An integrator is automating a die-casting cell for one customer and wants a part picker from us. Its arm reaches between the open die halves, grips the casting by its biscuit, brings it out, turns it a quarter so the level biscuit axis stands upright, and leaves it on a table 550 to 650 mm high. Castings weigh up to 5 kg, biscuits are 50 to 110 mm across, and parts hang up to 240 mm below the grip once turned. Similar cells should bring us 40 a year.

It bolts to the side of the fixed platen: four M12 threads, 236 mm wide by 110 high, centred 910 mm above the floor. The biscuit sits 1,000 mm above the floor, give or take 15. After ejection it is 525 to 595 mm from the middle of those threads, toward the moving half, depending on the die; the fitter can set that by hand. We must grip 550 mm inside the platen's side and wait with the grip 550 mm outside it. There's only 2 m of floor beyond the platen. In or out may take 2 s each. Expect heat, release spray and flash. There's 230 V single phase, 1.5 kVA, and air at 6 bar. A power or air failure mustn't drop a casting. It needs an arm-clear signal and a two-channel stop tied into the casting machine's. The site hoist lifts 250 kg.

Keep our build cost near €13,000, controls included. We have the usual sheet-metal, welding, machining and coating shop, and suppliers for castings, mouldings, extrusions, gears, grinding and heat treatment.

# The design

**What the cell asks of the arm**

The grip must travel at least 550 + 550 = 1,100 mm, inside 2,000 mm of floor. Die thickness and shot height change only when a die changes, so those are hand settings. Only the long stroke needs programmed positions. The quarter turn and the grip each have two end states, so air does them, which also serves the €13,000 aim.

**Decisions**

1. **Two stages from one motor.** A single beam needs 1,100 mm of stroke plus about 387 mm inside its guides. Starting 550 mm outside the platen, its tail would stand 2,037 mm away, before any gripper is added. That is too long. A second motor for a second stage would fit but costs another drive. Instead a 1,200 mm beam moves 650 mm, and a belt loop moves a carriage another 650 mm along it. The grip travels 1,300 mm.

2. **A steel tube with guides on both faces.** The beam is S235 tube, 90 x 120 x 8, with size 20 rails 80 mm apart on each side. Fixed blocks carry one side; the carriage runs on the other. With about 40 kg acting 650 mm beyond the front fixed block, and I about 5.2 million mm⁴, the tube bends 390 x 650³ / (3 x 210,000 x 5.2 million) = 0.03 mm. Guides and stand will therefore govern the movement at the jaws. Rails and rack lie on seats milled 2 mm deep, each against a shoulder.

3. **Rack for the beam, belt for the carriage.** A 750 W servo drives a 15:1 worm reducer and a module 2, 30-tooth pinion. Thrust is 2.39 x 15 x 0.82 / 0.03 = 980 N, rated at 970 N; top speed is 628 mm/s. A smooth 1.7 s stroke peaks at 650 x π / (2 x 1.7) = 600 mm/s. The arm carries an estimated 40 J at full speed, equal to 203 kg at the rack. Peak acceleration of 1.11 m/s² then takes 225 N before friction and rotor inertia. A bearing right beside the pinion supports its shaft. The 25 mm T10 belt runs on its back round plain 100 mm idlers, so they need no teeth.

4. **Stops for a failed command.** Overtravel switches trip 3 mm past the stroke. That leaves 17 mm for braking, which needs 40 / 0.017 = 2,350 N against the drive's 2,400 N peak. This is tight, so a hydraulic absorber stands at each end. It takes 100 J; the arm's 40 J and 970 N over 20 mm make 59 J, or 88 J at the drive's peak. These sums leave out the rotor's energy, which has to be worked out; the peak may have to be limited.

5. **A quarter-turn valve actuator as wrist.** It gives 35 N m at 6 bar. A gripper of about 10 kg takes 10 x 9.81 x 0.067 = 6.6 N m. The other 28 N m holds a 5 kg casting whose centre lies up to 28 / (5 x 9.81) = 0.57 m from the wrist's axis. A shaft in two 6205 bearings carries the weight, so the actuator supplies only torque. Stop screws trim each end by 5 degrees.

6. **Crossed links for the grip.** A 63 mm cylinder pushes with 1,870 N. On a 110 mm biscuit the links stand at 54 degrees, each carrying 1,870 / 2 / cos 54° = 1,590 N. Each pad then presses with 1,590 x sin 54° x 83 / 252, about 420 N before friction. Smaller biscuits get more, up to 845 N at 50 mm. When open, the pads' nearest horns stand about 118 mm apart. Toothed pads of hardened 42CrMo4 bite the biscuit and can be replaced on their C45 fingers.

7. **A stand that is adjusted, not machined.** Machining a large weldment would cost a big set-up per unit. Here jack screws bring the flange flat against the platen, and slotted shims, 0 to 4 mm at each of eight bolts, square the arm. Height adjusts by 20 mm each way. Floor slots and T-slots give 80 mm for die thickness. Below its knee the column leans 9 degrees toward the die, bringing its base nearer the centre of mass. Even so, with the adapter on the platen and the arm at home, that centre lies only about 40 mm inside the line between the stand's jack screws, and 930 mm up. Two bolt-on outriggers of 30 mm square bar, one toward the platen and one toward the cabinet, carry jack screws 440 mm from the base's middle. They make it over 200 mm, or 12 degrees of lean.

8. **Safe states.** Without current the wrist valve closes and holds. A pilot check valve in the cylinder's closing port keeps the jaws shut until released by hand at the gripper; in the drive box it would lose the casting with a burst hose. The stop button opens both relay channels, the drive brakes, and safe torque off follows after 0.2 s. A flag reports arm-clear for the first 205 mm of beam travel; the nose plate reaches the platen's side at 232 mm.

**Making 40 a year**

- Stand: sawn tube and laser-cut S235, welded and painted. Casting patterns would serve few units.
- Covers, table top and cabinet shell: laser-cut, bent sheet, powder coated. Holes and bends change without tooling.
- Beam: milled after its stop dogs are welded on, so welding cannot distort finished seats.
- Carriage and wrist plates: milled 6061; gripper case plates: milled 7075, which keeps moving mass down.
- Shafts and coupling: turned 42CrMo4. Pinion: C45, hobbed and induction hardened.
- Bought: guides, belt, servo, reducer, actuator, cylinder, valves, cable chain, sensors and switchgear.

**Hoses and cables through 1,300 mm of travel**

Four air tubes and one sensor cable run in a closed chain that keeps flash out. Two sensor distributors, on side plate and carriage, keep individual leads short. Heat sleeves cover the hoses. On the gripper a 4 mm PTFE tube branches off the opening line to the check valve's pilot. Three conduits join cabinet and drive box: motor, encoder and signals.

**Assembly and service**

1. Weld and paint the stand; bolt on the outriggers and fit the table top. On site the adapter goes on the platen first, since the flange covers its screws; then level the stand against it, anchor it and take the outriggers off.
2. Build the beam with rack, rails, idlers and belt. Tension the belt and lock the sliding axle.
3. Add blocks and side plate, hang the arm, shim it square and tighten.
4. Fit the drive and set gear backlash in the side plate's slots.
5. Fit drive box, chain, carriage, wrist and gripper.
6. Mount the cabinet, connect, home the axis and teach it.

The belt is an open length clamped at the carriage, so a new one threads in with the idlers in place.

**Check against the brief**

- Grip 550 mm inside: met, about 630 mm. Waiting 550 mm outside: met, about 630 mm from the foremost pad tip.
- Floor within 2 m: met, about 1,750 mm to the chain loop, 40 mm more in overrun.
- 2 s each way: met by calculation at 1.7 s.
- 5 kg: thrust suffices by calculation, and so does wrist torque while the casting's centre stays within 0.57 m of the wrist's axis. The jaws' hold isn't shown: on a 110 mm biscuit, 420 N across 18 mm pads resists 7.6 N m of tipping before friction, enough for a centre 0.15 m from the pads. Beyond that the teeth must hold, or the pads be wider; this is to be calculated, then tested on hot biscuits.
- Biscuits of 50 to 110 mm: met, but a 110 mm biscuit can have as little as 4 mm to each near horn, so the shot height must be set closely and allow for the arm's droop at full reach, which is still to be calculated. Quarter turn: met, 90 degrees.
- Table height: met, 590 mm, or 570 to 610 over the height setting. Hanging room: met, 268 mm. Leaving castings safely on the table: missed until a cradle takes up the drop of short ones and the overhang of wide ones is settled.
- Die setting: met, 80 mm for the 70 asked. Height: met, 20 mm each way.
- Platen threads: met by the adapter's slots; the M12 screws, the adapter's dowels and the floor anchors are added on site. The buyer must first agree to dowel holes in the platen.
- 230 V, 1.5 kVA: the motor and 24 V supply total 870 W at rated load before losses; the apparent power is to be measured. Air: sized for 6 bar.
- Holding after loss of power or supply air, or with a burst hose: provided for the grip, to be tested. A burst wrist hose still lets the gripped casting swing down, slowed only by the exhaust throttle; the actuator's ports need pilot check valves too. The check valve's life in the heat at the gripper is to be tested too.
- Arm-clear and two-channel stop: provided; to be tested with the casting machine. When arm-clear ends, the grip is about 250 mm outside the platen's side, so a casting that reaches farther forward needs a shorter flag.
- Heat, spray and flash: covers, scrapers and sleeves provided; life to be tested.
- 250 kg: estimated at 200 to 230 kg without cradle and outriggers. The outriggers add 6 kg and hang on the hoist with the picker, which leaves 14 kg for the slings; the cradle is fitted afterwards. To be weighed with both on; above 250 kg, the cabinet must be lifted on its own.
- €13,000: not costed; the parts list must be priced before release. One servo, air end motions, bought units and the unmachined stand serve it.
- 40 a year: no piece needs dedicated casting or moulding tools.

Some points stay open. There is no powered stroke along the die's opening direction, so the ejectors must bring the biscuit between the jaws. The beam's nose goes about 424 mm past the platen's side, which limits the fixed die's width. We still have to ask the buyer whether the machine can eject with the arm inside, and how wide the dies are. A short casting drops the rest of the 268 mm to the table. The table therefore needs a steel cradle, set in height for each die, and its casting sensor must move to watch the cradle. The casting must be set down with the grip at least 90 mm short of home, plus whatever the casting reaches back past its biscuit, so that the open jaws can draw clear of all of it before the wrist turns. This is to be tested. At home the jaws' tips stand only about 200 mm short of the table's end. Where the casting is set down, that leaves 200 - 90 = 110 mm at most, so a wider casting overhangs it. The cradle's shape and place, the sensor's height and any lengthening of the table have to be worked out from the customer's castings. The chain loop sinks as its tubes relax; closed down on its stops, its upper run still clears the rack by 35 mm. The picker cannot work unanchored. For placing and die setting it stands on its outriggers, with the arm locked at home.

The model that follows still lacks the cradle, the moved table sensor and the wrist's check valves. All must be in it before the picker is released.

design.py (build123d, millimetres) builds the pieces and their assembly, and ends with product, the parts list, where each made piece names the folder of its shop programs. Its other words: bodies: what moves as one, the first standing still; joins: how the copies of a body hold; joints: a tree, each at 0 in the pose drawn; stops: copies that meet at the end of a range; loops: pins that close a linkage; couples: gears, screws, belts and cables; followers: pushed along until they touch; cables: drawn only; order: each copy with the way it comes from, and how far; show: about six seconds of the product at work; stands: false if it is held, hung or bolted down; mounted: what a wall, door or bench holds; yearly: how many are made in a year; spec: the ratings, loads, sizes and flows of such a product; drives: what moves each axis; tools: tool points with their payload; unit: two parts of one bought reducer or screw; tolerances: datums, sizes and fits that matter, by piece. Part 1 of 5:

FILE: design.py
"""Telescopic part picker for a die-casting machine: servo beam, belt-doubled carriage, air wrist and toggle gripper."""

import math
from functools import cache

from build123d import *


# Stock and standards
SHEET, HEAVY_SHEET, TABLE_SHEET = 1.5, 3, 2
PITCH = {4: 0.7, 5: 0.8, 6: 1, 8: 1.25, 10: 1.5, 12: 1.75, 16: 2}
CLEAR = {4: 4.5, 5: 5.5, 6: 6.6, 8: 9, 10: 11, 12: 13.5, 16: 17.5}
COUNTERBORE = {5: 10, 6: 11, 8: 15, 10: 18, 12: 20}
CAP_HEAD = {4: (7, 3), 5: (8.5, 4), 6: (10, 5), 8: (13, 6), 10: (16, 8), 12: (18, 10), 16: (24, 14)}  # ISO 4762: head, key
WASHER = {6: (6.4, 12, 1.6), 8: (8.4, 16, 1.6), 10: (10.5, 20, 2), 16: (17, 30, 3), 20: (21, 37, 3)}  # ISO 7089
LEAD_IN, CLINCH_D = 0.5, 6.4  # the hole is that of an M5 self-clinching nut
EDGE_BREAK = 0.3  # on cut edges that a hand meets
DOWEL_D, DOWEL_L, DOWEL_HOLE = 5, 16, 9
DOWEL_IN = DOWEL_HOLE - 0.5  # a dowel is driven to the end of its reamed seat


def grid(us, vs):
    return [(u, v) for u in us for v in vs]


def corners(du, dv, u=0, v=0):
    """Four points, du by dv apart, about (u, v)."""
    return grid((u - du / 2, u + du / 2), (v - dv / 2, v + dv / 2))


def about(points, u, v=0):
    """The points as measured from (u, v)."""
    return [(p[0] - u, p[1] - v, *p[2:]) for p in points]


def turned(u, v, degrees):
    a = math.radians(degrees)
    return u * math.cos(a) - v * math.sin(a), u * math.sin(a) + v * math.cos(a)


def symmetric(half):
    """A whole outline from its upper half."""
    return [*half, *((p[0], -p[1], *p[2:]) for p in reversed(half))]


# Beam. x runs from its rear end, y from its rail face; heights on the arm count from its middle.
ARM_Z = 1000  # height over the floor
BEAM_L, BEAM_D, BEAM_H, BEAM_WALL, TUBE_R = 1200, 90, 120, 8, 12
SEAT_CUT = 2  # rails and rack lie on milled seats, each against a shoulder
STROKE = 650
TRIP, RUN_OUT, BUFFER_STROKE = 3, 20, 20  # past the stroke a switch trips, the drive brakes in the run-out, and then a shock absorber takes over
OVERRUN = RUN_OUT + BUFFER_STROKE
RAIL_L, RAIL_W, RAIL_H, RAIL_FOOT, RAIL_ZS = 1196, 20, 17.5, 9, (-40, 40)  # size 20 profile guide
RAIL_HOLE_XS = [30 + 60 * k for k in range(20)]
RAIL_PLUG = (9.5, 2.4)
GUIDE_H, GUIDE_W, GUIDE_L, GUIDE_HOLES, GUIDE_THREAD_L = 30, 44, 77, corners(36, 32), 6
GUIDE_OUT = GUIDE_H - SEAT_CUT
MODULE, PINION_TEETH, BACKLASH = 2, 30, 0.15
RACK_X, RACK_L, RACK_Y, RACK_Z, RACK_SIDE = 110, 850, 69.5, BEAM_H / 2 - SEAT_CUT, 25
RACK_CROSS_XS = [142 + 112 * k for k in range(8)]  # they bolt the bar to the fixture while its teeth are cut
RACK_SCREWS = [(198 + 112 * k, RACK_Y) for k in range(7)]
RACK_DOWELS, RACK_DOWEL_D = grid((170, 898), [RACK_Y]), 8
CAP_SCREWS, CAP_LIP = grid([13], (22, 68)), 22
IDLER_XS, IDLER_D, IDLER_W, IDLER_FLANGE_D = (56, 1141), 100, 30, 106
IDLER_HUB, AXLE_SHIM = (56, -18), 1
IDLER_NOTCH, TENSION_SLOT, TENSION_SLOT_W, AXLE_THREAD_L = (104, 33), 8, 12, 16
IDLER_BEARING, WRIST_BEARING, PINION_BEARING = (20, 27, 42, 12), (25, 33.6, 52, 15), (25, 32, 47, 12)  # 6004, 6205, 6005: bore, inner ring, outside, width
IDLER_SEAT = IDLER_BEARING[2] - 0.015  # M7
WRIST_SEAT, PINION_SEAT = WRIST_BEARING[2], PINION_BEARING[2]  # H7, so that an outer ring can float
IDLER_CIRCLIP, WRIST_CIRCLIP = (44.5, 1.85, 1.75, 37.5), (55, 2.15, 2, 46)  # DIN 472, bores 42 and 52: groove, its width, thickness, inside
TENSION_T, TENSION_ZS = 6, (-24, 24)
BELT_W, BELT_BACK, BELT_TOOTH, BELT_PITCH = 25, 2, 2.5, 10  # T10, teeth outward
BELT_GAP = (IDLER_D - BEAM_D) / 2
CLAMP_L, CLAMP_W, CLAMP_HOLES, SADDLE_T, SADDLE_WEB = 70, 50, corners(40, 37), 5, 3.2
CLAMP_SEAT, SADDLE_TRACK, CLAMP_MOUNTS, END_CLAMP_MOUNTS = 15, BELT_W + 1, grid((-15, 15), [0]), grid((-45, 45), [0])
CLAMP_T = GUIDE_OUT - BELT_GAP - BELT_BACK
PLATE_SEAT = 5  # what side plate and carriage plate keep under the screws of blocks and clamps

# Side plate and what it carries
GUIDE_Y, SEAT_DEPTH, SIDE_T = BEAM_D + GUIDE_OUT, 1, 12
SIDE_Y = GUIDE_Y - SEAT_DEPTH
SIDE_BACK = SIDE_Y + SIDE_T
SIDE_OUTLINE = [(390, 176, 3), (492, 176), (530, 155), (698, 133), (702, 119), (830, 74), (830, 66), (839, 66), (839, 176, 3), (953, 176, 3), (953, 66, 6),
                (1088, 66, 3), (1088, -80, 6), (1028, -100, 6), (1028, -178, 12), (938, -178, 6), (938, -215, 6), (890, -215, 6), (840, -178, 6), (545, -178, 12), (390, 40, 12)]
SEAT_X, SEAT_HALF = 690, 62.5  # milled seat of the guide blocks
SIDE_WINDOWS = [(80, 150, 15, 635, -45), (100, 70, 15, 935, -15)]
FIXED_GUIDE_XS, ANCHOR_X = (740, 1050), 815
BUFFER_XS, BUFFER_Z, BUFFER_BLOCK, BUFFER_SEAT = (848, 958), -82, (50, 28), 15
BUFFER_D, BUFFER_L, BUFFER_NOSE, PLUNGER_D, BUFFER_Y = 20, 94, 20, 12, SIDE_Y - BUFFER_BLOCK[1] / 2
BUFFER_HOLES = grid((-14, 14), [-26])
BUFFER_SCREWS = [(x + u, BUFFER_Z + v) for x in BUFFER_XS for u, v in BUFFER_HOLES]
DOG_T, DOG_DEPTH = OVERRUN, 19  # a dog covers its switch through the whole overrun
BUFFER_REACH = BUFFER_BLOCK[0] / 2 + BUFFER_NOSE
DOG_XS = (BUFFER_XS[0] - BUFFER_REACH - STROKE - OVERRUN - DOG_T / 2, BUFFER_XS[1] + BUFFER_REACH + OVERRUN + DOG_T / 2)
# Home, and the two overtravel switches, which a dog half covers TRIP past the stroke
TRAVEL_SWITCHES = grid((DOG_XS[1], DOG_XS[1] - DOG_T / 2 - TRIP, DOG_XS[0] + STROKE + DOG_T / 2 + TRIP), [-76])
CLEAR_SWITCH = (532, 121)
CLEAR_SWITCH_L, CLEAR_LENS_D, CLEAR_LENS_YS = 28, 6, (-6, -15, -24)  # it ends short of the cable chain, whose loop sinks past it at full stroke; its sender looks down on the flag
CLEAR_SCREWS = [(CLEAR_SWITCH[0] + s, CLEAR_SWITCH[1] + 4) for s in (-5.5, 5.5)]
# The flag is under the arm-clear switch for the first 205 of the stroke; the beam's nose reaches the platen at 232.
FLAG_X, FLAG_L, FLAG_W, FLAG_ZS, FLAG_SCREWS = 452, 250, 15, (3, 19), grid((-56, 56), [9])  # heights count from the rack's seat
BISCUIT_SENSOR = (773, -150)  # it looks just under the jaws when the arm is home and the wrist turned
JUNCTION_HOLES, JUNCTION_H, SIDE_JUNCTION = grid((-35, 35), [0]), 20, (780, 48)
JUNCTION_SOCKETS = grid((-24, -8, 8, 24), (-7, 7))
STRIP_START, STRIP_END = SIDE_OUTLINE[2:4]
STRIP_SLOPE = math.degrees(math.atan2(STRIP_START[1] - STRIP_END[1], STRIP_END[0] - STRIP_START[0]))
STRIP_L, STRIP_W, STRIP_SCREWS = 168, 40, grid((22, 88, 154), [SIDE_T / 2])
AIR_X, AIR_Z, AIR_H, AIR_LEGS = 402, 70, 106, (108, 109)
AIR_BOLT, AIR_SCREW, SPARE_HOLE = (424, 114), (493, 82), (579, 86)
AIR_SET_Y, AIR_SET_Z, AIR_SET_HOLES = 188, 126, grid((-34.5, -11.5, 11.5, 34.5), [0])

# Beam drive
PINION_X, PINION_R = 895, MODULE * PINION_TEETH / 2
PINION_Z = RACK_Z + RACK_SIDE - MODULE + PINION_R
PINION_Y, PINION_W, PINION_L, PINION_HUB_D, PINION_BORE, SPACER_L = 39, 27, 44, 45, PINION_BEARING[0] + 0.02, 9
BRACKET_T, BRACKET_SCREWS, MESH_SLOT, BRACKET_NOSE_D, BRACKET_NOSE_L, SPIGOT_DEPTH = 10, grid((-44, 44), (-14, 46)), 4, 58, 39, 4
REDUCER_Y, REDUCER_W, REDUCER_BORE, REDUCER_SPIGOT, REDUCER_RATIO = SIDE_BACK + BRACKET_T, 92, 25, 70, 15
REDUCER_HOLES = [turned(42.5, 0, 45 + 90 * k) for k in range(4)]
WORM_Z, MOTOR_X, MOTOR_L, MOTOR_SIDE, MOTOR_FLANGE = 50, 74, 124, 80, 8
MOTOR_HOLES = [turned(45, 0, 45 + 90 * k) for k in range(4)]  # 80 mm servo flange
DRIVE_KEY, WRIST_KEY = (8, 7, 4, 32), (8, 7, 4, 16)  # DIN 6885: width, height, depth in the shaft, length
SHAFT_L, SHAFT_COLLAR_D, SHAFT_THREAD_L = REDUCER_Y + REDUCER_W - PINION_Y, 31, 15
DRIVE_KEY_AT = (PINION_L / 2, SHAFT_L - REDUCER_W / 2)
END_WASHER_D, END_WASHER_T = 34, 4

# Drive box
BOX_X, BOX_L, BOX_D, BOX_Z, BOX_H, BOX_LIP = 834, 264, 263, 1068, 216, 28
FLOOR_DROP = 16
LID_INSET, LID_TOP_YS, LID_FRONT_ZS = 15, (72, 240), (14, 148)
LID_XS = (LID_INSET, BOX_L - LID_INSET)
WALL_SCREWS, BACK_SCREWS = grid((150, 222), [10]), grid(LID_XS, (50, 170))
FLOOR_SCREWS = grid((865, 935, 1005), [37])
RACK_NOTCH = (29, 100, 26)
VALVE_AT, VALVE_HOLES, BOX_TERMINALS, TERMINAL_HOLES, TERMINAL_H = (62, 1222), grid([0], (-42, 42)), (182, 1248), grid((-54, 54), [0]), 30
AIR_INLET, BOX_EARTH, SIGNAL_INLET = (1055, 1100), (965, 1180), (1024, 240)  # two in the back wall, one in the floor
DUMP_AT, DUMP_HOLES, FLOOR_TOP = (AIR_INLET[0], 190), grid([0], (-16, 16)), BOX_Z - FLOOR_DROP + HEAVY_SHEET

# Cable chain
CHAIN_PITCH, CHAIN_LINKS, CHAIN_H, CHAIN_W, CHAIN_CAP_D = 61.5, 25, 54, 60, 24
CHAIN_Y, CHAIN_START, CHAIN_END = 52, (802, 1237), (3, 890)
CHAIN_SAG, CHAIN_SAG_LINKS = 4, 7
CHAIN_R, CHAIN_PLAY = 115, 0.2  # the links butt at this radius, and so many degrees past straight
# The four semi-rigid tubes inside spring the loop open to the radius of 165 that it is drawn with. Closed down on its stops, the upper run still clears the rack by 35.
CHAIN_SWING = (-CHAIN_PLAY, 2 * math.degrees(math.asin(CHAIN_PITCH / 2 / CHAIN_R)))
CHAIN_FIXED_SCREWS, CHAIN_MOVING_SCREWS = grid((-18, 18), [-40]), grid((42, 63), (-14, 14))

# Carriage and wrist
CARRIAGE_X, CARRIAGE_L, CARRIAGE_H, CARRIAGE_T = 285, 372, 170, 15
CARRIAGE_FACE = -GUIDE_OUT - CARRIAGE_T
MOVING_GUIDE_XS, BELT_JOINT_X, BELT_END_SPAN = (145, 425), 265, 80
BELT_END_XS, CARRIAGE_JUNCTION = [BELT_JOINT_X + s * BELT_END_SPAN / 2 for s in (-1, 1)], (BELT_JOINT_X, 0)
WRIST_Y, WRIST_SWING, WRIST_TRIM = -116, 90, 5  # the actuator's stop screws move each end by the trim
WRIST_STAND = CARRIAGE_FACE - WRIST_Y
MOUNT_X, MOUNT_T, MOUNT_BORE = 133, 20, 34
MOUNT_SCREW_ZS, MOUNT_DOWEL_ZS = (-70, 0, 70), (-40, 40)
ACTUATOR_L, ACTUATOR_W, ACTUATOR_H, ACTUATOR_BORE, ACTUATOR_CAP_H, ACTUATOR_END_H = 90, 74, 120, 63, 28, 34
ACTUATOR_HOLES, SQUARE, SQUARE_PLAY = [turned(25, 0, 45 + 90 * k) for k in range(4)], 14, 0.1  # ISO 5211 F05
ACTUATOR_CAP_SCREWS, ACTUATOR_PORTS, ACTUATOR_STOPS = corners(72, 50), grid([-20], (12, -12)), grid([-68], (12, -12))
ACTUATOR_MODULE, ACTUATOR_TEETH = 1.25, 18
WRIST_SWITCH_R, WRIST_SWITCH_L, WRIST_SWITCH_HOLES = 33, 27, grid([0], (-6, 6))
BLOCK_X, BLOCK_L, BLOCK_TOP, BLOCK_EAR, BLOCK_STEP, BLOCK_R = 412, 82, 82, 68, 50, 37
BLOCK_SCREWS, BLOCK_SEAT, BLOCK_DOWELS = grid((-29, 29), (39, 70)), 12, [(0, 70), (-29, -20)]
FORK_T, FORK_GAP, FORK_REACH, FORK_BORE = 20, 3, 40, WRIST_BEARING[0] + 0.02
FORK_XS = [BLOCK_X + s * (BLOCK_L / 2 + FORK_GAP + FORK_T / 2) for s in (-1, 1)]
FORK_DOWEL_Z, DOWEL_SLOT = 30, (8, DOWEL_D + 0.03, 1.5)  # the second dowel stands in a slot, which takes up the scatter of the wrist's stack
COUPLING_D, COUPLING_L, COUPLING_BORE, COUPLING_DEPTH, SQUARE_L, CROSS_PIN_X, PIN_D = 32, 52, 20, 28, 16, 172, 8
COUPLING_X, CROSS_PIN_L = MOUNT_X + 1, 40  # the pin's long end is the switches' flag
WRIST_SHAFT_X, WRIST_SHAFT_D, WRIST_THREAD_L = COUPLING_X + COUPLING_L - COUPLING_DEPTH + 2, 30, 17
WRIST_SHOULDER_X, WRIST_NUT_X = FORK_XS[0] - FORK_T / 2, FORK_XS[1] + FORK_T / 2
WRIST_KEY_XS, NUT_DRAW = (FORK_XS[0] + 1, FORK_XS[1] - 1), 1.2  # the nut clamps the stack before its washer meets the shaft
SLEEVE_L = BLOCK_L + 2 * (FORK_GAP - SPACER_L - WRIST_BEARING[3])
LOCATING_XS = (-SLEEVE_L / 2 - WRIST_BEARING[3], -SLEEVE_L / 2)  # two circlips hold the rear bearing here; the front one floats
COVER_L, COVER_D, COVER_H, COVER_SCREW_XS = 207, 111, 73, (167, 308)
TROUGH_X, TROUGH_L, TROUGH_Y, TROUGH_W, TROUGH_SCREW_XS = -6, 222, 15, 72, (124, 164, 204)
TROUGH_SIDE, TROUGH_CORNER, TROUGH_FRONT = (112, 68), (24, 38), -64  # length and height of the plate beside the chain, its cut corner, and the wall under the carriage
TROUGH_T, TROUGH_FLANGE, TROUGH_RELIEF_D = 4, 22, 16
TROUGH_Z = CHAIN_END[1] - CHAIN_H / 2 - 1 - TROUGH_T

# Gripper. x counts from the joint between rear plate and side plates.
CASE_X, CASE_L, CASE_H, CASE_PLATE, CASE_GAP, REAR_T = 347, 192, 130, 12, 30, 15
CASE_HALF = CASE_GAP / 2 + CASE_PLATE
GRIP_Y = WRIST_Y - FORK_REACH - CASE_HALF
NOSE_X, NOSE_RISE, SPACER_H = 157, 2, 15
CASE_SCREW_ZS = [s * (CASE_H - SPACER_H) / 2 for s in (-1, 1)]
CASE_SCREW_XS, FORK_SCREW_XS = (61, 147), [x - CASE_X for x in FORK_XS]
SPACER_DOWEL_XS = (36, 90)
REAR_SCREWS, SCREW_SINK = corners(CASE_GAP + CASE_PLATE, 92), 6.5
CYLINDER_L, CYLINDER_SIDE, CYLINDER_BORE, CYLINDER_SPIGOT, CYLINDER_HOLES = 152, 76, 63, 45, corners(56.5, 56.5)  # mounting to ISO 15552
CYLINDER_PORT_XS, CYLINDER_RIB = (-130, -22), 47
GRIP_STROKE, ROD_D, ROD_OUT, ROD_THREAD, PISTON_X, PISTON_L = 32, 20, 18, 28, -82, 30
REED_XS = (PISTON_X - 2, PISTON_X + GRIP_STROKE + 2)  # open, and shut on nothing; a biscuit stops the piston between them
PIVOT_X, PIVOT_Z, PIVOT_D, PIVOT_END_D, BUSH_D, OPEN_ANGLE = 174, 26, 14, 10, 18, 14
LEVER_W, LEVER_L, LEVER_TOP, LEVER_SEAT = 28, 124, 19, 14.5
# The links cross side by side. On biscuits of 110, 80 and 50 they stand at 54, 60 and 70 degrees to the rod, and each pad presses with 420, 560 and 845 N.
TAIL, LINK_L, LINK_W, LINK_T, LINK_SLOT, LINK_PIN_D, LINK_BUSH_D = (-82, 15), 80, 19, 8, 8.4, 10, 12
LINK_PIN_OVER = 0.01  # ISO 8734 m6, pressed into reamed eyes; the case plates lie 1 mm from its ends and keep it in
CROSSHEAD_PIN_Z, CROSSHEAD_L, CROSSHEAD_NOSE, CROSSHEAD_BOSS = 38, 24, 10, (-5, 11)
CROSSHEAD_H = CASE_H - 2 * SPACER_H - 0.2  # it slides in grease between the case's spacers, which take the side load off the rod
SET_SCREW_X = -16
FINGER_START, FINGER_W, FINGER_T, FINGER_BEND, FINGER_CRANK, FINGER_SCREW_XS = 76, 22, 20, 50, 57, (88, 112)
PAD_X, PAD_T, PAD_SEAT, PAD_SCREW_XS = 252, 18, 11, (-6, 6)
VEE_ROOT, VEE_EDGE, TOOTH_PITCH, TOOTH_DEPTH = -13, (27, -22), 3.2, 0.8
PAD_OUTLINE = [(16, 21, 2), (16, 3, 5), (36, -8, 3), (*VEE_EDGE, 4), (0, VEE_ROOT, 8)]
TAIL_X, TAIL_Z = (a + b for a, b in zip((PIVOT_X, PIVOT_Z), turned(*TAIL, OPEN_ANGLE)))
LINK_ANGLE = math.degrees(math.asin((TAIL_Z + CROSSHEAD_PIN_Z) / LINK_L))
CROSSHEAD_X = TAIL_X - LINK_L * math.cos(math.radians(LINK_ANGLE))
HOSE_D, ELBOW_RISE, ELBOW_L, HOSE_DROOPS = 13, 14, 18, (-6, 20, 40, 47)
PILOT_D, PILOT_BRANCH_L, CHECK_VALVE_L = 4, 16, 42

# Stand and table
COLUMN_SIDE, COLUMN_WALL, COLUMN_X, COLUMN_TOP = 120, 4, 640, 1030
COLUMN_KNEE, COLUMN_RAKE = 380, 9  # below its knee the column is raked toward the die, which brings the base nearer the centre of mass
# The stand is levelled and set to the shot height on jack screws, and set to the die's thickness in slots along y.
SET_HEIGHT, SET_DEPTH, JACK_L = 20, 80, 100  # each way, and toward -y
BASE_SIDE, BASE_T, BASE_SLOTS, BASE_JACKS, GUSSET = 340, 12, corners(280, 200), corners(190, 290), (85, 235, 6)
BASE_TOOLING = corners(92, 92)  # clamping holes, inside the column
# Two outriggers keep the stand from tipping until it is anchored. They start beside the column, and pass the gussets at this offset.
OUTRIGGER_SIDE, OUTRIGGER_L, OUTRIGGER_JACK, OUTRIGGER_SCREW_XS, OUTRIGGER_START, OUTRIGGER_OFFSET = 30, 390, 370, (15, 80), 70, 23
OUTRIGGER_THREADS = [p for x in OUTRIGGER_SCREW_XS for p in ((OUTRIGGER_START + x, OUTRIGGER_OFFSET), (OUTRIGGER_OFFSET, OUTRIGGER_START + x))]
COLUMN_FOOT_L = (COLUMN_KNEE - SET_HEIGHT - BASE_T) / math.cos(math.radians(COLUMN_RAKE))
BASE_X = COLUMN_X + COLUMN_FOOT_L * math.sin(math.radians(COLUMN_RAKE))
SEAT_PAD, SEAT_PAD_Z, SEAT_PAD_HOLES, STUB_X, STUB_SIDE = (180, 180, 10), 925, corners(150, 150), 935, 100
# The stand is not machined after welding. It is set so that its flange lies flat on the platen; a pack of shims at each bolt of the side plate, 0 to 4 thick, then squares the arm.
SEAT_SHIM, SEAT_SHIM_SIDE = 2, 35
COLUMN_FRONT = SIDE_BACK + SEAT_SHIM + SEAT_PAD[2]
COLUMN_Y = COLUMN_FRONT + COLUMN_SIDE / 2
SUPPORT_Y, SUPPORT_Z = COLUMN_Y + COLUMN_SIDE, 910
FLANGE_X, FLANGE_Y, FLANGE_W, FLANGE_T, FLANGE_ZS = 1400, 276, 296, 18, (-184, 158)
FLANGE_TOOLING = corners(92, 92, SUPPORT_Y - FLANGE_Y)  # clamping holes, inside the support tube
ADAPTER_T, ADAPTER_ZS, FLANGE_BOLTS = 20, (-188, 170), grid((-124, 0, 124), (-125, 125))
PLATEN_BOLTS, PLATEN_DOWELS, PLATEN_RECESS, PLATEN_SINK = corners(236, 110), grid((-120, 120), [0]), (COUNTERBORE[12], COUNTERBORE[12] + 2 * SET_HEIGHT, 9), 12.5
PLATEN_SLOT_W = 14.5  # M12, ISO 273 coarse
T_SLOTS, T_SLOT_W, T_RECESS, T_SLOT_LIP = FLANGE_BOLTS[2:4], 18, (280, 30, 4), 9  # DIN 650, size 18
POST_SIDE, POST_X, CABINET_ARM_L, FLAT, FLAT_YS, FLAT_HOLES = 60, 1185, 720, (210, 50, 12), (588, 975), grid((-80, -20, 40), [8])
FLAT_X, FLAT_EARTH, POST_WALL, BEARER_WALL, ANGLE_SEAT_WALL = 1100, (-50, 8), 3, 2, 6
TABLE_X, TABLE_FRONT, TABLE_Z, TABLE_L, TABLE_W, TABLE_EDGE = 704, -282, 590, 600, 420, 52
BEARER, BEARER_L, LEG_W, LEG_SPAN, LEG_SPLAY, LEG_Y, FOOT = 40, 560, 90, 404, 7, -235, (160, 112, 8)
FOOT_SLOTS, FOOT_JACKS = grid((-66, 66), [0]), [(0, -42)]
LEG_XS = (TABLE_X - LEG_SPAN / 2, TABLE_X + LEG_SPAN / 2)
BEARER_Z = TABLE_Z - TABLE_SHEET - BEARER / 2
LEG_L = (BEARER_Z - BEARER / 2 - SET_HEIGHT - FOOT[2]) / math.cos(math.radians(LEG_SPLAY))
FOOT_XS = [x + side * LEG_L * math.sin(math.radians(LEG_SPLAY)) for x, side in zip(LEG_XS, (-1, 1))]
TABLE_STUD_YS, TABLE_STUD_L, TABLE_STUD_FLANGE, SOCKET_HOLE = (-170, 60), 12, (7.5, 1), 22  # ISO 13918 PT
ANGLE_L, ANGLE_H, ANGLE_D, ANGLE_Z, ANGLE_SCREWS, CHECK_SENSOR_Z = 580, 70, 100, 724, grid((-28, 28), [-59]), -24
ANGLE_Y, ANGLE_SEAT_W = COLUMN_FRONT - BEARER - HEAVY_SHEET, 100

# Cabinet. Its own sizes count from the lower near corner of the shell's open face.
CABINET = Vector(962, 560, 1144)
CABINET_D, CABINET_W, CABINET_H, CABINET_LIP, DOOR_D = 255, 470, 680, 20, 15
DOOR_X = CABINET.X - DOOR_D
HINGE_OFF, HINGE_ZS, HINGE_SCREWS, DOOR_SWING = 7, (112, 568), grid([17], (-23, -7)), 198
LATCHES = grid([56], (90, 590))
LEGEND_AT, LEGEND = (239, 184), (402, 93)
LEGEND_RIVETS, RIVET_D = corners(LEGEND[0] - 12, LEGEND[1] - 12, *LEGEND_AT), 3
BUTTONS = grid([80 + 47 * k for k in range(8)], [174])
FAN_SCREWS = corners(105, 105)
VENT_SIDE, VENT_CUT, VENT_X, VENT_ZS, VENT_SCREWS = 170, 126, 109, (546, 160), corners(146, 146)
CONDUIT_D, CONDUIT_WALL, CONDUIT_LEAD = 28, 1.5, 60
CONDUIT_BORE, CONDUIT_ELBOW_R, CONDUIT_COLLAR, CONDUIT_SOCKET = 21, 30, 4, 14
CONDUIT_XS, CONDUIT_Z, CONDUIT_LEAN = (1063, 1105, 1147), 1184, 20  # the elbows on the cabinet, turned toward +x
CONDUIT_BOX_XS, CONDUIT_BOX_Z, CONDUIT_BOX_LEANS = (960, 1004, 1050), 1230, (-8, -16, -24)  # those on the drive box fan out
CONDUIT_BOWS = [((1020, 575, 1440), (960, 235, 1440)), ((1105, 595, 1345), (970, 305, 1455)), ((1175, 610, 1360), (1020, 345, 1435))]  # the two middle poles of each arch
CONDUIT_STANDOFF = CONDUIT_ELBOW_R + CONDUIT_COLLAR
# Inside the cabinet
PANEL_X, PANEL_Y, PANEL_Z, PANEL, PANEL_HOLES = 1200, 795, 1495, (410, 590, 2), corners(380, 560)
DIN_Y, DIN_L, DIN_H, DIN_ZS, DIN_HOLE_YS = 840, 280, 7.5, (1690, 1490, 1290), (-130, 130)
DRIVE_AT, DRIVE_SIZE, DRIVE_HOLES = (645, 1470), (70, 160, 170), grid([0], (-88, 88))
MAINS_INLET, MACHINE_SOCKET, EARTH_STUD, DOOR_EARTH = (930, 1174), (810, 1174), (1175, 1185), (420, 218)
DOOR_LANES, LANE_RISE, WALL_CLAMP, DOOR_CLAMP = [(-12, 4), (0, 5), (12, 6)], 7, (1020, 1700), (405, 370)  # place and diameter of the earth, stop and button leads
SWITCHGEAR = {  # rail, y, width, height, depth, what is ordered
    "Main breaker": (0, 955, 36, 85, 70, "isolating circuit breaker 2-pole C10 230 V"),
    "Line filter": (0, 900, 50, 85, 70, "mains filter 230 V 10 A"),
    "Contactor": (0, 840, 45, 85, 85, "contactor 230 V 12 A, coil 24 V with diode"),
    "Power supply": (0, 760, 55, 110, 110, "power supply 230 V to 24 V 5 A 120 W"),
    "Safety relay": (1, 955, 45, 100, 110, "two-channel safety relay 24 V, with instant and delayed contacts and monitored reset"),
    "PLC": (1, 860, 130, 90, 75, "PLC 24 V, 24 inputs, 16 transistor outputs, pulse output"),
    "Relay bank": (1, 750, 38, 80, 75, "six interface relays 24 V 6 A with diodes"),
    "Terminal strip": (2, 850, 220, 50, 60, "terminal blocks 2.5 mm2 with earth blocks, end clamps and two fuse terminals with 5 x 20 links F 1 A"),
}

AXES = {"x": Vector(1, 0, 0), "y": Vector(0, 1, 0), "z": Vector(0, 0, 1)}


# Features. Each runs along an axis from start to end; its points are (y, z), (x, z) or (x, y) across it.
def plane(axis, level):
    return {"x": Plane.YZ.offset(level), "y": Plane.XZ.offset(-level), "z": Plane.XY.offset(level)}[axis]


def spot(axis, level, point):
    place = list(point[:2])
    place.insert("xyz".index(axis), level)
    return Vector(*place)


def block(xs, ys, zs, mode=Mode.ADD):
    with Locations((sum(xs) / 2, sum(ys) / 2, sum(zs) / 2)):
        Box(*(abs(b - a) for a, b in (xs, ys, zs)), mode=mode)


def outline(on, points):
    """A closed sketch; a third number rounds that corner."""
    with BuildSketch(on) as sketch:
        Polygon(*[p[:2] for p in points], align=None)
        for radius in {p[2] for p in points if p[2:] and p[2]}:
            fillet([v for v in sketch.vertices() if any(p[2:] == (radius,) and math.dist(p[:2], (v.X, v.Y)) < 1e-6 for p in points)], radius)
    return sketch.sketch


def oblong(width, height, radius=0, u=0, v=0):
    return [(u + a * width / 2, v + b * height / 2, radius) for a, b in ((-1, -1), (1, -1), (1, 1), (-1, 1))]


def hexagon(flats, u=0, v=0):
    return about([turned(flats / math.sqrt(3), 0, 60 * k) for k in range(6)], -u, -v)


def prism(axis, start, end, points, mode=Mode.ADD):
    extrude(outline(plane(axis, start), points), amount=end - start, dir=AXES[axis], mode=mode)


def pocket(axis, start, end, points):
    prism(axis, start, end, points, Mode.SUBTRACT)


def rounds(axis, start, end, d, points=((0, 0),), mode=Mode.ADD):
    with Locations(*[Plane(spot(axis, (start + end) / 2, p), z_dir=AXES[axis]) for p in points]):
        Cylinder(d / 2, abs(end - start), mode=mode)


def holes(axis, start, end, d, points=((0, 0),)):
    rounds(axis, start, end, d, points, Mode.SUBTRACT)


def lead_ins(axis, level, d, points=((0, 0),)):
    """Chamfers the mouths of holes in the face at that level."""
    for side in (-1, 1):
        with Locations(*[Plane(spot(axis, level, p), z_dir=AXES[axis] * side) for p in points]):
            Cone(d / 2 + LEAD_IN, d / 2 - LEAD_IN, 2 * LEAD_IN, align=(Align.CENTER, Align.CENTER, Align.MIN), mode=Mode.SUBTRACT)


def eyes(axis, start, end, d, points=((0, 0),)):
    """Through holes with a lead-in at each end."""
    holes(axis, start, end, d, points)
    for level in (start, end):
        lead_ins(axis, level, d, points)


def dowel_holes(axis, level, inward, points):
    holes(axis, level, level + inward * DOWEL_HOLE, DOWEL_D, points)
    lead_ins(axis, level, DOWEL_D, points)


def blind_threads(axis, start, end, d, points=((0, 0),)):
    """Tapped to end, and drilled three pitches deeper."""
    holes(axis, start, end + math.copysign(3 * PITCH[d], end - start), round(d - PITCH[d], 1), points)
    holes(axis, start, end, d, points)


def counterbores(axis, start, seat, end, d, points):
    holes(axis, start, end, CLEAR[d], points)
    holes(axis, start, seat, COUNTERBORE[d], points)


def slots(axis, start, end, length, width, points, angle=0, mode=Mode.SUBTRACT):
    with BuildSketch(plane(axis, start)) as sketch:
        with Locations(*points):
            SlotOverall(length, width, rotation=angle)
    extrude(sketch.sketch, amount=end - start, dir=AXES[axis], mode=mode)


def bent(axis, start, end, path, t):
    """Sheet with square bends of inside radius t; the metal lies to the left of the path."""
    ways = [(Vector(b) - Vector(a)).normalized() for a, b in zip(path, path[1:])]
    near, far = [], []
    for p, before, after in zip(path, [ways[0], *ways], [*ways, ways[-1]]):
        turn = round(before.cross(after).Z)
        step = before + after if turn else before
        near.append((*p, {1: 2 * t, 0: 0, -1: t}[turn]))
        far.append((p[0] - step.Y * t, p[1] + step.X * t, {1: t, 0: 0, -1: 2 * t}[turn]))
    prism(axis, start, end, near + far[::-1])


def tube(axis, start, end, width, height, wall, radius=None):
    radius = radius or 2 * wall
    prism(axis, start, end, oblong(width, height, radius))
    pocket(axis, start, end, oblong(width - 2 * wall, height - 2 * wall, radius - wall))


def mitre(z, angle, end):
    """Saws the lower (-1) or upper (1) end off an upright tube; the cut passes through its axis at z and rises toward +x."""
    split(bisect_by=Plane((0, 0, z), z_dir=spot("y", 0, turned(0, 1, angle))), keep=Keep.BOTTOM if end > 0 else Keep.TOP)


def break_edges(part, t):
    """Chamfers the outline and the windows of a piece of sheet, on both sides."""
    rims = [face for face in part.faces() if 2 * face.area < t * sum(edge.length for edge in face.edges()) and not any(edge.is_closed for edge in face.edges())]
    edges = [edge for face in rims for edge in face.edges()]
    chamfer([edge for edge in edges if edges.count(edge) == 1], EDGE_BREAK)


def break_mouths(part, d):
    """Chamfers both mouths of the holes of this size."""
    chamfer([edge for edge in part.edges().filter_by(GeomType.CIRCLE) if edge.is_closed and math.isclose(edge.radius, d / 2)], EDGE_BREAK)


def break_outline(part, axis):
    """Chamfers both ends of a tube, or both sides of a plate, along its outline and the windows that it has so far."""
    levels = part.faces().filter_by(axis).group_by(axis)
    chamfer([edge for face in levels[0] + levels[-1] for edge in face.edges()], EDGE_BREAK)


def spun(profile, mode=Mode.ADD):
    """A body of revolution about z from (diameter, z) points."""
    revolve(outline(Plane.XZ, [(p[0] / 2, *p[1:]) for p in profile]), Axis.Z, mode=mode)


def sleeve(bore, d, length, edge=LEAD_IN):
    """The profile of a ring with all four edges broken."""
    return [(bore + 2 * edge, 0), (d - 2 * edge, 0), (d, edge), (d, length - edge), (d - 2 * edge, length), (bore + 2 * edge, length), (bore, length - edge), (bore, edge)]


def involute(on, module, teeth, backlash):
    """A 20 degree spur gear with a tooth on its first axis."""
    pitch_r, pressure = module * teeth / 2, math.radians(20)
    base, root, tip = pitch_r * math.cos(pressure), pitch_r - 1.25 * module, pitch_r + module

    def half_angle(r):
        roll = math.acos(base / r)
        return math.degrees((math.pi * module / 2 - backlash) / (2 * pitch_r) + math.tan(pressure) - pressure - math.tan(roll) + roll)

    radii = [base + (tip - base) * share for share in (0, 0.15, 0.4, 0.7, 1)]
    with BuildSketch(on) as sketch:
        with BuildLine():
            for k in range(teeth):
                middle, step, foot = k * 360 / teeth, 360 / teeth, half_angle(base)
                for side in (-1, 1):
                    Line(turned(root, 0, middle + side * foot), turned(base, 0, middle + side * foot))
                    Spline(*[turned(r, 0, middle + side * half_angle(r)) for r in radii])
                ThreePointArc(*[turned(tip, 0, middle + side * half_angle(tip)) for side in (-1, 0, 1)])
                ThreePointArc(*[turned(root, 0, middle + a) for a in (foot, step / 2, step - foot)])
        make_face()
    return sketch.sketch


def rack_teeth(module, gaps, tip):
    """The toothed edge of a rack, from the middles of its gaps and the height of its tips."""
    slope = math.tan(math.radians(20))
    mouth, floor = math.pi * module / 4 + module * slope, math.pi * module / 4 - 1.25 * module * slope
    return [(g + u, v) for g in gaps for u, v in ((-mouth, tip), (-floor, tip - 2.25 * module), (floor, tip - 2.25 * module), (mouth, tip))]


def keyway_top(bore, key):
    return bore / 2 + key[1] - key[2] + 0.3


# Stand
def make_base_plate(broken=True):
    with BuildPart() as part:
        prism("z", 0, BASE_T, oblong(BASE_SIDE, BASE_SIDE, 20))
        slots("z", 0, BASE_T, 18 + SET_DEPTH, 18, BASE_SLOTS, 90)  # M16 floor anchors
        holes("z", 0, BASE_T, 100)  # drains the column
        if broken:
            break_outline(part, Axis.Z)
        holes("z", 0, BASE_T, 12, BASE_JACKS)
        holes("z", 0, BASE_T, CLEAR[6], BASE_TOOLING)
        holes("z", 0, BASE_T, 10, OUTRIGGER_THREADS)
    return part.part


def make_outrigger():
    half = OUTRIGGER_SIDE / 2
    with BuildPart() as part:
        block((0, OUTRIGGER_L), (-half, half), (0, OUTRIGGER_SIDE))
        break_outline(part, Axis.Z)
        holes("z", 0, OUTRIGGER_SIDE, CLEAR[10], grid(OUTRIGGER_SCREW_XS, [0]))
        holes("z", 0, OUTRIGGER_SIDE, 12, [(OUTRIGGER_JACK, 0)])
    return part.part


def make_gusset(lean=0):
    """lean: the degrees by which the column's face overhangs it."""
    (reach, height, t), slope = GUSSET, math.tan(math.radians(lean))
    with BuildPart() as part:
        prism("y", -t / 2, t / 2, [(10, 0), (reach, 0), (reach, 12), (12 + slope * height, height), (slope * height, height), (slope * 10, 10)])
    return part.part


def make_rear_gusset():
    return make_gusset(COLUMN_RAKE)


def make_front_gusset():
    return make_gusset(-COLUMN_RAKE)


COLUMN_CUT, COLUMN_FOOT_CUT, LEG_CUT = (COLUMN_TOP - COLUMN_KNEE, COLUMN_RAKE / 2, 0), (COLUMN_FOOT_L, -COLUMN_RAKE, -COLUMN_RAKE / 2), (LEG_L, LEG_SPLAY, LEG_SPLAY)  # length and mitres


def mitred_tube(width, depth, wall, length, start, end):
    tube("z", -width, length + width, width, depth, wall)
    mitre(0, start, -1)
    mitre(length, end, 1)


def make_column(broken=True):
    with BuildPart() as part:
        mitred_tube(COLUMN_SIDE, COLUMN_SIDE, COLUMN_WALL, *COLUMN_CUT)
        if broken:
            chamfer(part.edges().group_by(Axis.Z)[-1], EDGE_BREAK)
    return part.part


def make_column_foot():
    with BuildPart() as part:
        mitred_tube(COLUMN_SIDE, COLUMN_SIDE, COLUMN_WALL, *COLUMN_FOOT_CUT)
    return part.part


def make_tube_cap():
    with BuildPart() as part:
        prism("z", 0, HEAVY_SHEET, oblong(COLUMN_SIDE - COLUMN_WALL, COLUMN_SIDE - COLUMN_WALL, 6))
    return part.part


def make_support_tube(broken=True):
    with BuildPart() as part:
        tube("x", 0, FLANGE_X - COLUMN_X + COLUMN_SIDE / 2, COLUMN_SIDE, COLUMN_SIDE, COLUMN_WALL)
        if broken:
            break_outline(part, Axis.X)
    return part.part


def make_stub():
    with BuildPart() as part:
        tube("y", 0, COLUMN_SIDE, STUB_SIDE, STUB_SIDE, COLUMN_WALL)
    return part.part


def make_seat_plate():
    width, height, t = SEAT_PAD
    with BuildPart() as part:
        prism("y", 0, t, oblong(width, height, 10))
        holes("y", 0, t, 12.5, SEAT_PAD_HOLES)  # wide, to take up the weldment's scatter
        holes("y", 0, t, 60)
    return part.part


def make_end_flange(t=FLANGE_T, broken=True):
    low, high = FLANGE_ZS
    with BuildPart() as part:
        prism("x", 0, t, oblong(FLANGE_W, high - low, 3, v=(low + high) / 2))
        holes("x", 0, t, 90, [(SUPPORT_Y - FLANGE_Y, 0)])  # vents the support tube
        if broken:
            break_outline(part, Axis.X)
        holes("x", 0, t, 20, FLANGE_BOLTS)
        holes("x", 0, t, CLEAR[6], FLANGE_TOOLING)
    return part.part


def make_adapter_plate(milled=True):
    """It goes on the fixed platen first, and is dowelled at the shot height; the flange then slides along its T-slots, on four bolts once the near pair is taken out."""
    low, high = ADAPTER_ZS
    with BuildPart() as part:
        prism("x", 0, ADAPTER_T, oblong(FLANGE_W, high - low, 3, v=(low + high) / 2))
        slots("x", 0, ADAPTER_T, T_RECESS[0] - 4, T_SLOT_W, T_SLOTS)
        slots("x", 0, ADAPTER_T, PLATEN_SLOT_W + 2 * SET_HEIGHT, PLATEN_SLOT_W, PLATEN_BOLTS, 90)
        pocket("x", 0, ADAPTER_T, oblong(190, 180, 20))
        if milled:
            for y, z in T_SLOTS:
                pocket("x", T_SLOT_LIP, ADAPTER_T, oblong(*T_RECESS, y, z))
            for y, z in PLATEN_BOLTS:
                pocket("x", 0, PLATEN_SINK, oblong(*PLATEN_RECESS, y, z))
            break_outline(part, Axis.X)
        holes("x", 0, ADAPTER_T, PIN_D, PLATEN_DOWELS)
    return part.part


def make_cabinet_post():
    with BuildPart() as part:
        tube("z", 0, CABINET.Z - FLAT[2] - POST_SIDE - SUPPORT_Z - COLUMN_SIDE / 2, POST_SIDE, POST_SIDE, POST_WALL)
    return part.part


def make_cabinet_arm(broken=True):
    with BuildPart() as part:
        tube("y", 0, CABINET_ARM_L, POST_SIDE, POST_SIDE, POST_WALL)
        if broken:
            break_outline(part, Axis.Y)
    return part.part


def make_cabinet_flat():
    with BuildPart() as part:
        prism("z", -FLAT[2], 0, oblong(*FLAT[:2], 4))
        holes("z", -FLAT[2], 0, 8, FLAT_HOLES)
        holes("z", -FLAT[2], 0, 6, [FLAT_EARTH])
    return part.part


def make_long_bearer(broken=True):
    with BuildPart() as part:
        tube("x", -BEARER_L / 2, BEARER_L / 2, BEARER, BEARER, BEARER_WALL)
        if broken:
            break_outline(part, Axis.X)
    return part.part


def make_cross_bearer(broken=True):
    start = LEG_Y + BEARER / 2
    with BuildPart() as part:
        tube("y", 0, COLUMN_FRONT - BEARER - start, BEARER, BEARER, BEARER_WALL)
        for level, d in ((BEARER / 2, 8.5), (-BEARER / 2, SOCKET_HOLE)):  # the socket reaches the nuts from below
            holes("z", 0, level, d, about(grid([0], TABLE_STUD_YS), 0, start))
        if broken:
            break_mouths(part, SOCKET_HOLE)
    return part.part


def make_table_leg():
    with BuildPart() as part:
        mitred_tube(LEG_W, BEARER, BEARER_WALL, *LEG_CUT)
    return part.part


def make_foot_plate():
    with BuildPart() as part:
        prism("z", 0, FOOT[2], oblong(*FOOT[:2], 8))
        slots("z", 0, FOOT[2], CLEAR[10] + SET_DEPTH, CLEAR[10], FOOT_SLOTS, 90)  # M10 floor anchors
        holes("z", 0, FOOT[2], 12, FOOT_JACKS)
        slots("z", 0, FOOT[2], 80, 24, [(0, 0)])  # drains the leg
    return part.part


def make_table_top(broken=True):
    half, t = TABLE_L / 2, TABLE_SHEET
    with BuildPart() as part:
        bent("y", 2 * t + 1, TABLE_W, [(half, -TABLE_EDGE), (half, 0), (-half, 0), (-half, -TABLE_EDGE)], t)
        bent("x", 2 * t + 1 - half, half - 2 * t - 1, [(20, 0), (0, 0), (0, -TABLE_EDGE)], t)
        block((t + 0.3 - half, half - t - 0.3), (0, t), (-TABLE_EDGE, -3 * t))
        for side in (-1, 1):
            block((side * half, side * (half - t)), (0, 20), (-TABLE_EDGE, -3 * t))
        if broken:
            break_edges(part, t)
    return part.part


def make_angle_seat():
    with BuildPart() as part:
        tube("z", -ANGLE_H, -2 * HEAVY_SHEET, ANGLE_SEAT_W, BEARER, ANGLE_SEAT_WALL)
        holes("y", -BEARER / 2, 0, 6, ANGLE_SCREWS)
        holes("y", -BEARER / 2, 0, 20, [(0, CHECK_SENSOR_Z)])
    return part.part


def make_angle_plate(broken=True):
    t = HEAVY_SHEET
    with BuildPart() as part:
        bent("x", -ANGLE_L / 2, ANGLE_L / 2, [(ANGLE_D, 0), (0, 0), (0, -ANGLE_H)], t)
        pocket("z", -t, 0, oblong(COLUMN_SIDE + 4, COLUMN_SIDE + 4, 6, v=COLUMN_Y - ANGLE_Y))
        holes("y", 0, t, CLEAR[6], ANGLE_SCREWS)
        holes("y", 0, t, 18, [(0, CHECK_SENSOR_Z)])  # M18 x 1
        if broken:
            break_edges(part, t)
    return part.part


# Side plate and beam drive
def guide_screws(xs):
    return [(x + u, z + v) for x, z in grid(xs, RAIL_ZS) for u, v in GUIDE_HOLES]


SIDE_BOLTS = [(x + u, SEAT_PAD_Z - ARM_Z + v) for x in (COLUMN_X, STUB_X) for u, v in SEAT_PAD_HOLES]
STRIP_SEAT = Location((STRIP_START[0] - ANCHOR_X, 0, STRIP_START[1]), (0, STRIP_SLOPE, 0))


def make_side_plate(broken=True):
    """Its origin lies on the front face, at the belt anchor."""
    with BuildPart() as part:
        prism("y", 0, SIDE_T, about(SIDE_OUTLINE, ANCHOR_X))
        for window in SIDE_WINDOWS:
            pocket("y", 0, SIDE_T, about(oblong(*window), ANCHOR_X))
        if broken:
            break_outline(part, Axis.Y)
        pocket("y", 0, SEAT_DEPTH, about(symmetric([(SEAT_X, SEAT_HALF, 9), (BEAM_L, SEAT_HALF)]), ANCHOR_X))
        for d, points in ((5, about(guide_screws(FIXED_GUIDE_XS), ANCHOR_X)), (6, CLAMP_MOUNTS)):
            counterbores("y", SIDE_T, SEAT_DEPTH + PLATE_SEAT, 0, d, points)
        slots("y", 0, SIDE_T, CLEAR[8] + MESH_SLOT, CLEAR[8], about(BRACKET_SCREWS, ANCHOR_X - PINION_X, -PINION_Z), 90)
        for d, points in ((BRACKET_NOSE_D + MESH_SLOT + 2, [(PINION_X, PINION_Z)]), (18, [BISCUIT_SENSOR]), (10, SIDE_BOLTS + BUFFER_SCREWS), (8, TRAVEL_SWITCHES),
                          (6, [*FLOOR_SCREWS, SPARE_HOLE]), (CLEAR[8], [AIR_SCREW]), (CLEAR[12], [AIR_BOLT]), (CLEAR[4], CLEAR_SCREWS),
                          (CLEAR[5], about([CLEAR_SWITCH], 0, 5)), (4, about(JUNCTION_HOLES, -SIDE_JUNCTION[0], -SIDE_JUNCTION[1]))):
            holes("y", 0, SIDE_T, d, about(points, ANCHOR_X))
        with Locations(STRIP_SEAT), Locations(*STRIP_SCREWS):
            Hole(2.5, 15)
            Hole(3, 12)
    return part.part


def make_top_strip():
    with BuildPart() as part:
        prism("z", 0, HEAVY_SHEET, oblong(STRIP_L, STRIP_W, 2, STRIP_L / 2 + 2, STRIP_W / 2))
        holes("z", 0, HEAVY_SHEET, CLEAR[6], STRIP_SCREWS)
    return part.part


def make_air_bracket():
    t = HEAVY_SHEET
    with BuildPart() as part:
        bent("z", 0, AIR_H, [(0, AIR_LEGS[1]), (0, 0), (AIR_LEGS[0], 0)], t)
        holes("x", 0, t, CLEAR[4], about(AIR_SET_HOLES, SIDE_BACK - AIR_SET_Y, AIR_Z - AIR_SET_Z))
        holes("y", 0, t, CLEAR[12], about([AIR_BOLT], AIR_X, AIR_Z))
        holes("y", 0, t, CLEAR[8], about([AIR_SCREW], AIR_X, AIR_Z))
    return part.part


def make_buffer_block():
    half, back = (size / 2 for size in BUFFER_BLOCK)
    with BuildPart() as part:
        block((-half, half), (-back, back), (-39, 16))
        holes("x", -half, half, BUFFER_D)  # M20 x 1.5
        counterbores("y", -back, back - BUFFER_SEAT, back, 10, BUFFER_HOLES)
    return part.part


def make_reducer_bracket():  # its nose reaches through the side plate and carries a bearing beside the pinion
    with BuildPart() as part:
        prism("y", 0, BRACKET_T, oblong(108, 104, 4, v=7))
        rounds("y", -BRACKET_NOSE_L, 0, BRACKET_NOSE_D)
        holes("y", -BRACKET_NOSE_L, BRACKET_T, PINION_SEAT)
        holes("y", BRACKET_T - SPIGOT_DEPTH, BRACKET_T, REDUCER_SPIGOT)
        lead_ins("y", -BRACKET_NOSE_L, PINION_SEAT)
        lead_ins("y", BRACKET_T, REDUCER_SPIGOT)
        counterbores("y", 0, SCREW_SINK, BRACKET_T, 6, REDUCER_HOLES)
        holes("y", 0, BRACKET_T, 8, BRACKET_SCREWS)
    return part.part

def make_pinion():
    with BuildPart() as part:
        extrude(involute(Plane.XY, MODULE, PINION_TEETH, BACKLASH), amount=PINION_W)
        rounds("z", PINION_W, PINION_L, PINION_HUB_D)
        holes("z", 0, PINION_L, PINION_BORE)
        chamfer([e for e in part.edges().filter_by(GeomType.CIRCLE) if e.is_closed and abs(e.center().Z - PINION_W) > 1], LEAD_IN)
        block((0, keyway_top(PINION_BORE, DRIVE_KEY)), (-DRIVE_KEY[0] / 2, DRIVE_KEY[0] / 2), (0, PINION_L), Mode.SUBTRACT)
    return part.part


SHAFT_COLLAR = (PINION_L + SPACER_L + PINION_BEARING[3], SHAFT_L - REDUCER_W)
PINION_SHAFT = [(PINION_BEARING[0] - 1, 0.5), (PINION_BEARING[0], 1), (PINION_BEARING[0], SHAFT_COLLAR[0]), *grid([SHAFT_COLLAR_D], SHAFT_COLLAR),
                (REDUCER_BORE - 0.02, SHAFT_COLLAR[1]), (REDUCER_BORE - 0.02, SHAFT_L - 1), (REDUCER_BORE - 1.02, SHAFT_L - 0.5)]


def solid_of(profile):
    return [(0, profile[0][1]), *profile, (0, profile[-1][1])]


def make_pinion_shaft():
    width, _, depth, length = DRIVE_KEY
    with BuildPart() as part:
        spun(solid_of(PINION_SHAFT))
        slots("x", REDUCER_BORE / 2 - depth, REDUCER_BORE / 2, length, width, grid([0], DRIVE_KEY_AT), 90)
        for (_, z), inward in ((PINION_SHAFT[0], 1), (PINION_SHAFT[-1], -1)):
            blind_threads("z", z, z + inward * SHAFT_THREAD_L, 6)
    return part.part


def make_end_washer():
    with BuildPart() as part:
        rounds("z", 0, END_WASHER_T, END_WASHER_D)
        holes("z", 0, END_WASHER_T, CLEAR[6])
    return part.part


# Drive box. Its pieces count from the lower front corner of its rear wall.
def make_box_floor(broken=True):  # floor and back wall in one
    t, z = HEAVY_SHEET, -FLOOR_DROP
    with BuildPart() as part:
        bent("x", 3 * t + 1, BOX_L - 3 * t - 1, [(SIDE_BACK + t, -44), (SIDE_BACK + t, z), (BOX_D, z), (BOX_D, BOX_H)], t)
        block((0, BOX_L), (BOX_D - t, BOX_D), (0, BOX_H + 3))
        bent("y", SIDE_BACK + 3 * t, BOX_D - 3 * t, [(t, 22), (t, z), (BOX_L - t, z), (BOX_L - t, 22)], t)
        holes("x", 0, BOX_L, CLINCH_D, WALL_SCREWS)
        holes("y", SIDE_BACK, SIDE_BACK + t, CLEAR[6], about(FLOOR_SCREWS, BOX_X, BOX_Z - ARM_Z))
        holes("y", BOX_D - t, BOX_D, 6.5, BACK_SCREWS)
        holes("y", BOX_D - t, BOX_D, 25.5, about(grid(CONDUIT_BOX_XS, [CONDUIT_BOX_Z]), BOX_X, BOX_Z))
        holes("y", BOX_D - t, BOX_D, 22, about([AIR_INLET], BOX_X, BOX_Z))
        holes("y", BOX_D - t, BOX_D, 6, about([BOX_EARTH], BOX_X, BOX_Z))
        holes("z", z, z + t, 12.4, about([SIGNAL_INLET], BOX_X))
        holes("z", z, z + t, CLEAR[5], about(DUMP_HOLES, BOX_X - DUMP_AT[0], -DUMP_AT[1]))
        if broken:
            break_edges(part, t)
    return part.part


def box_wall():
    """An end wall with its lips toward +x, and the notch that the rack runs through."""
    t, front, back, top = HEAVY_SHEET, SHEET, BOX_D - HEAVY_SHEET, BOX_H - SHEET
    block((0, t), (front + 2 * t + 1, back - 2 * t - 1), (0, top - 2 * t))
    bent("z", 0, top - 2 * t - 1, [(0, 20), (0, front), (BOX_LIP - 2, front)], t)
    bent("z", 26, top - 2 * t - 1, [(BOX_LIP, back), (0, back), (0, back - 20)], t)
    bent("y", front + 2 * t + 1, back - 2 * t - 1, [(BOX_LIP, top), (0, top), (0, top - 20)], t)
    pocket("x", 0, t, symmetric([(RACK_NOTCH[0], RACK_NOTCH[2], 2), (RACK_NOTCH[1], RACK_NOTCH[2], 2)]))
    holes("y", front, front + t, CLINCH_D, grid([LID_INSET], LID_FRONT_ZS))
    holes("y", back - t, back, CLINCH_D, BACK_SCREWS[:2])
    holes("z", top - t, top, CLINCH_D, grid([LID_INSET], LID_TOP_YS))
    holes("x", 0, t, 6.5, WALL_SCREWS)


def make_box_rear_wall():
    with BuildPart() as part:
        box_wall()
        pocket("x", 0, HEAVY_SHEET, oblong(CHAIN_W + 4, CHAIN_H + 4, 2, CHAIN_Y, CHAIN_START[1] - BOX_Z))
        holes("x", 0, HEAVY_SHEET, CLEAR[5], about(CHAIN_FIXED_SCREWS, -CHAIN_Y, BOX_Z - CHAIN_START[1]))
    return part.part


def make_box_front_wall():
    with BuildPart() as part:
        box_wall()
        holes("x", 0, HEAVY_SHEET, CLEAR[5], about(VALVE_HOLES, -VALVE_AT[0], BOX_Z - VALVE_AT[1]))
        holes("x", 0, HEAVY_SHEET, 4, about(TERMINAL_HOLES, -BOX_TERMINALS[0], BOX_Z - BOX_TERMINALS[1]))
        mirror(about=Plane.YZ, mode=Mode.REPLACE)
    return part.part
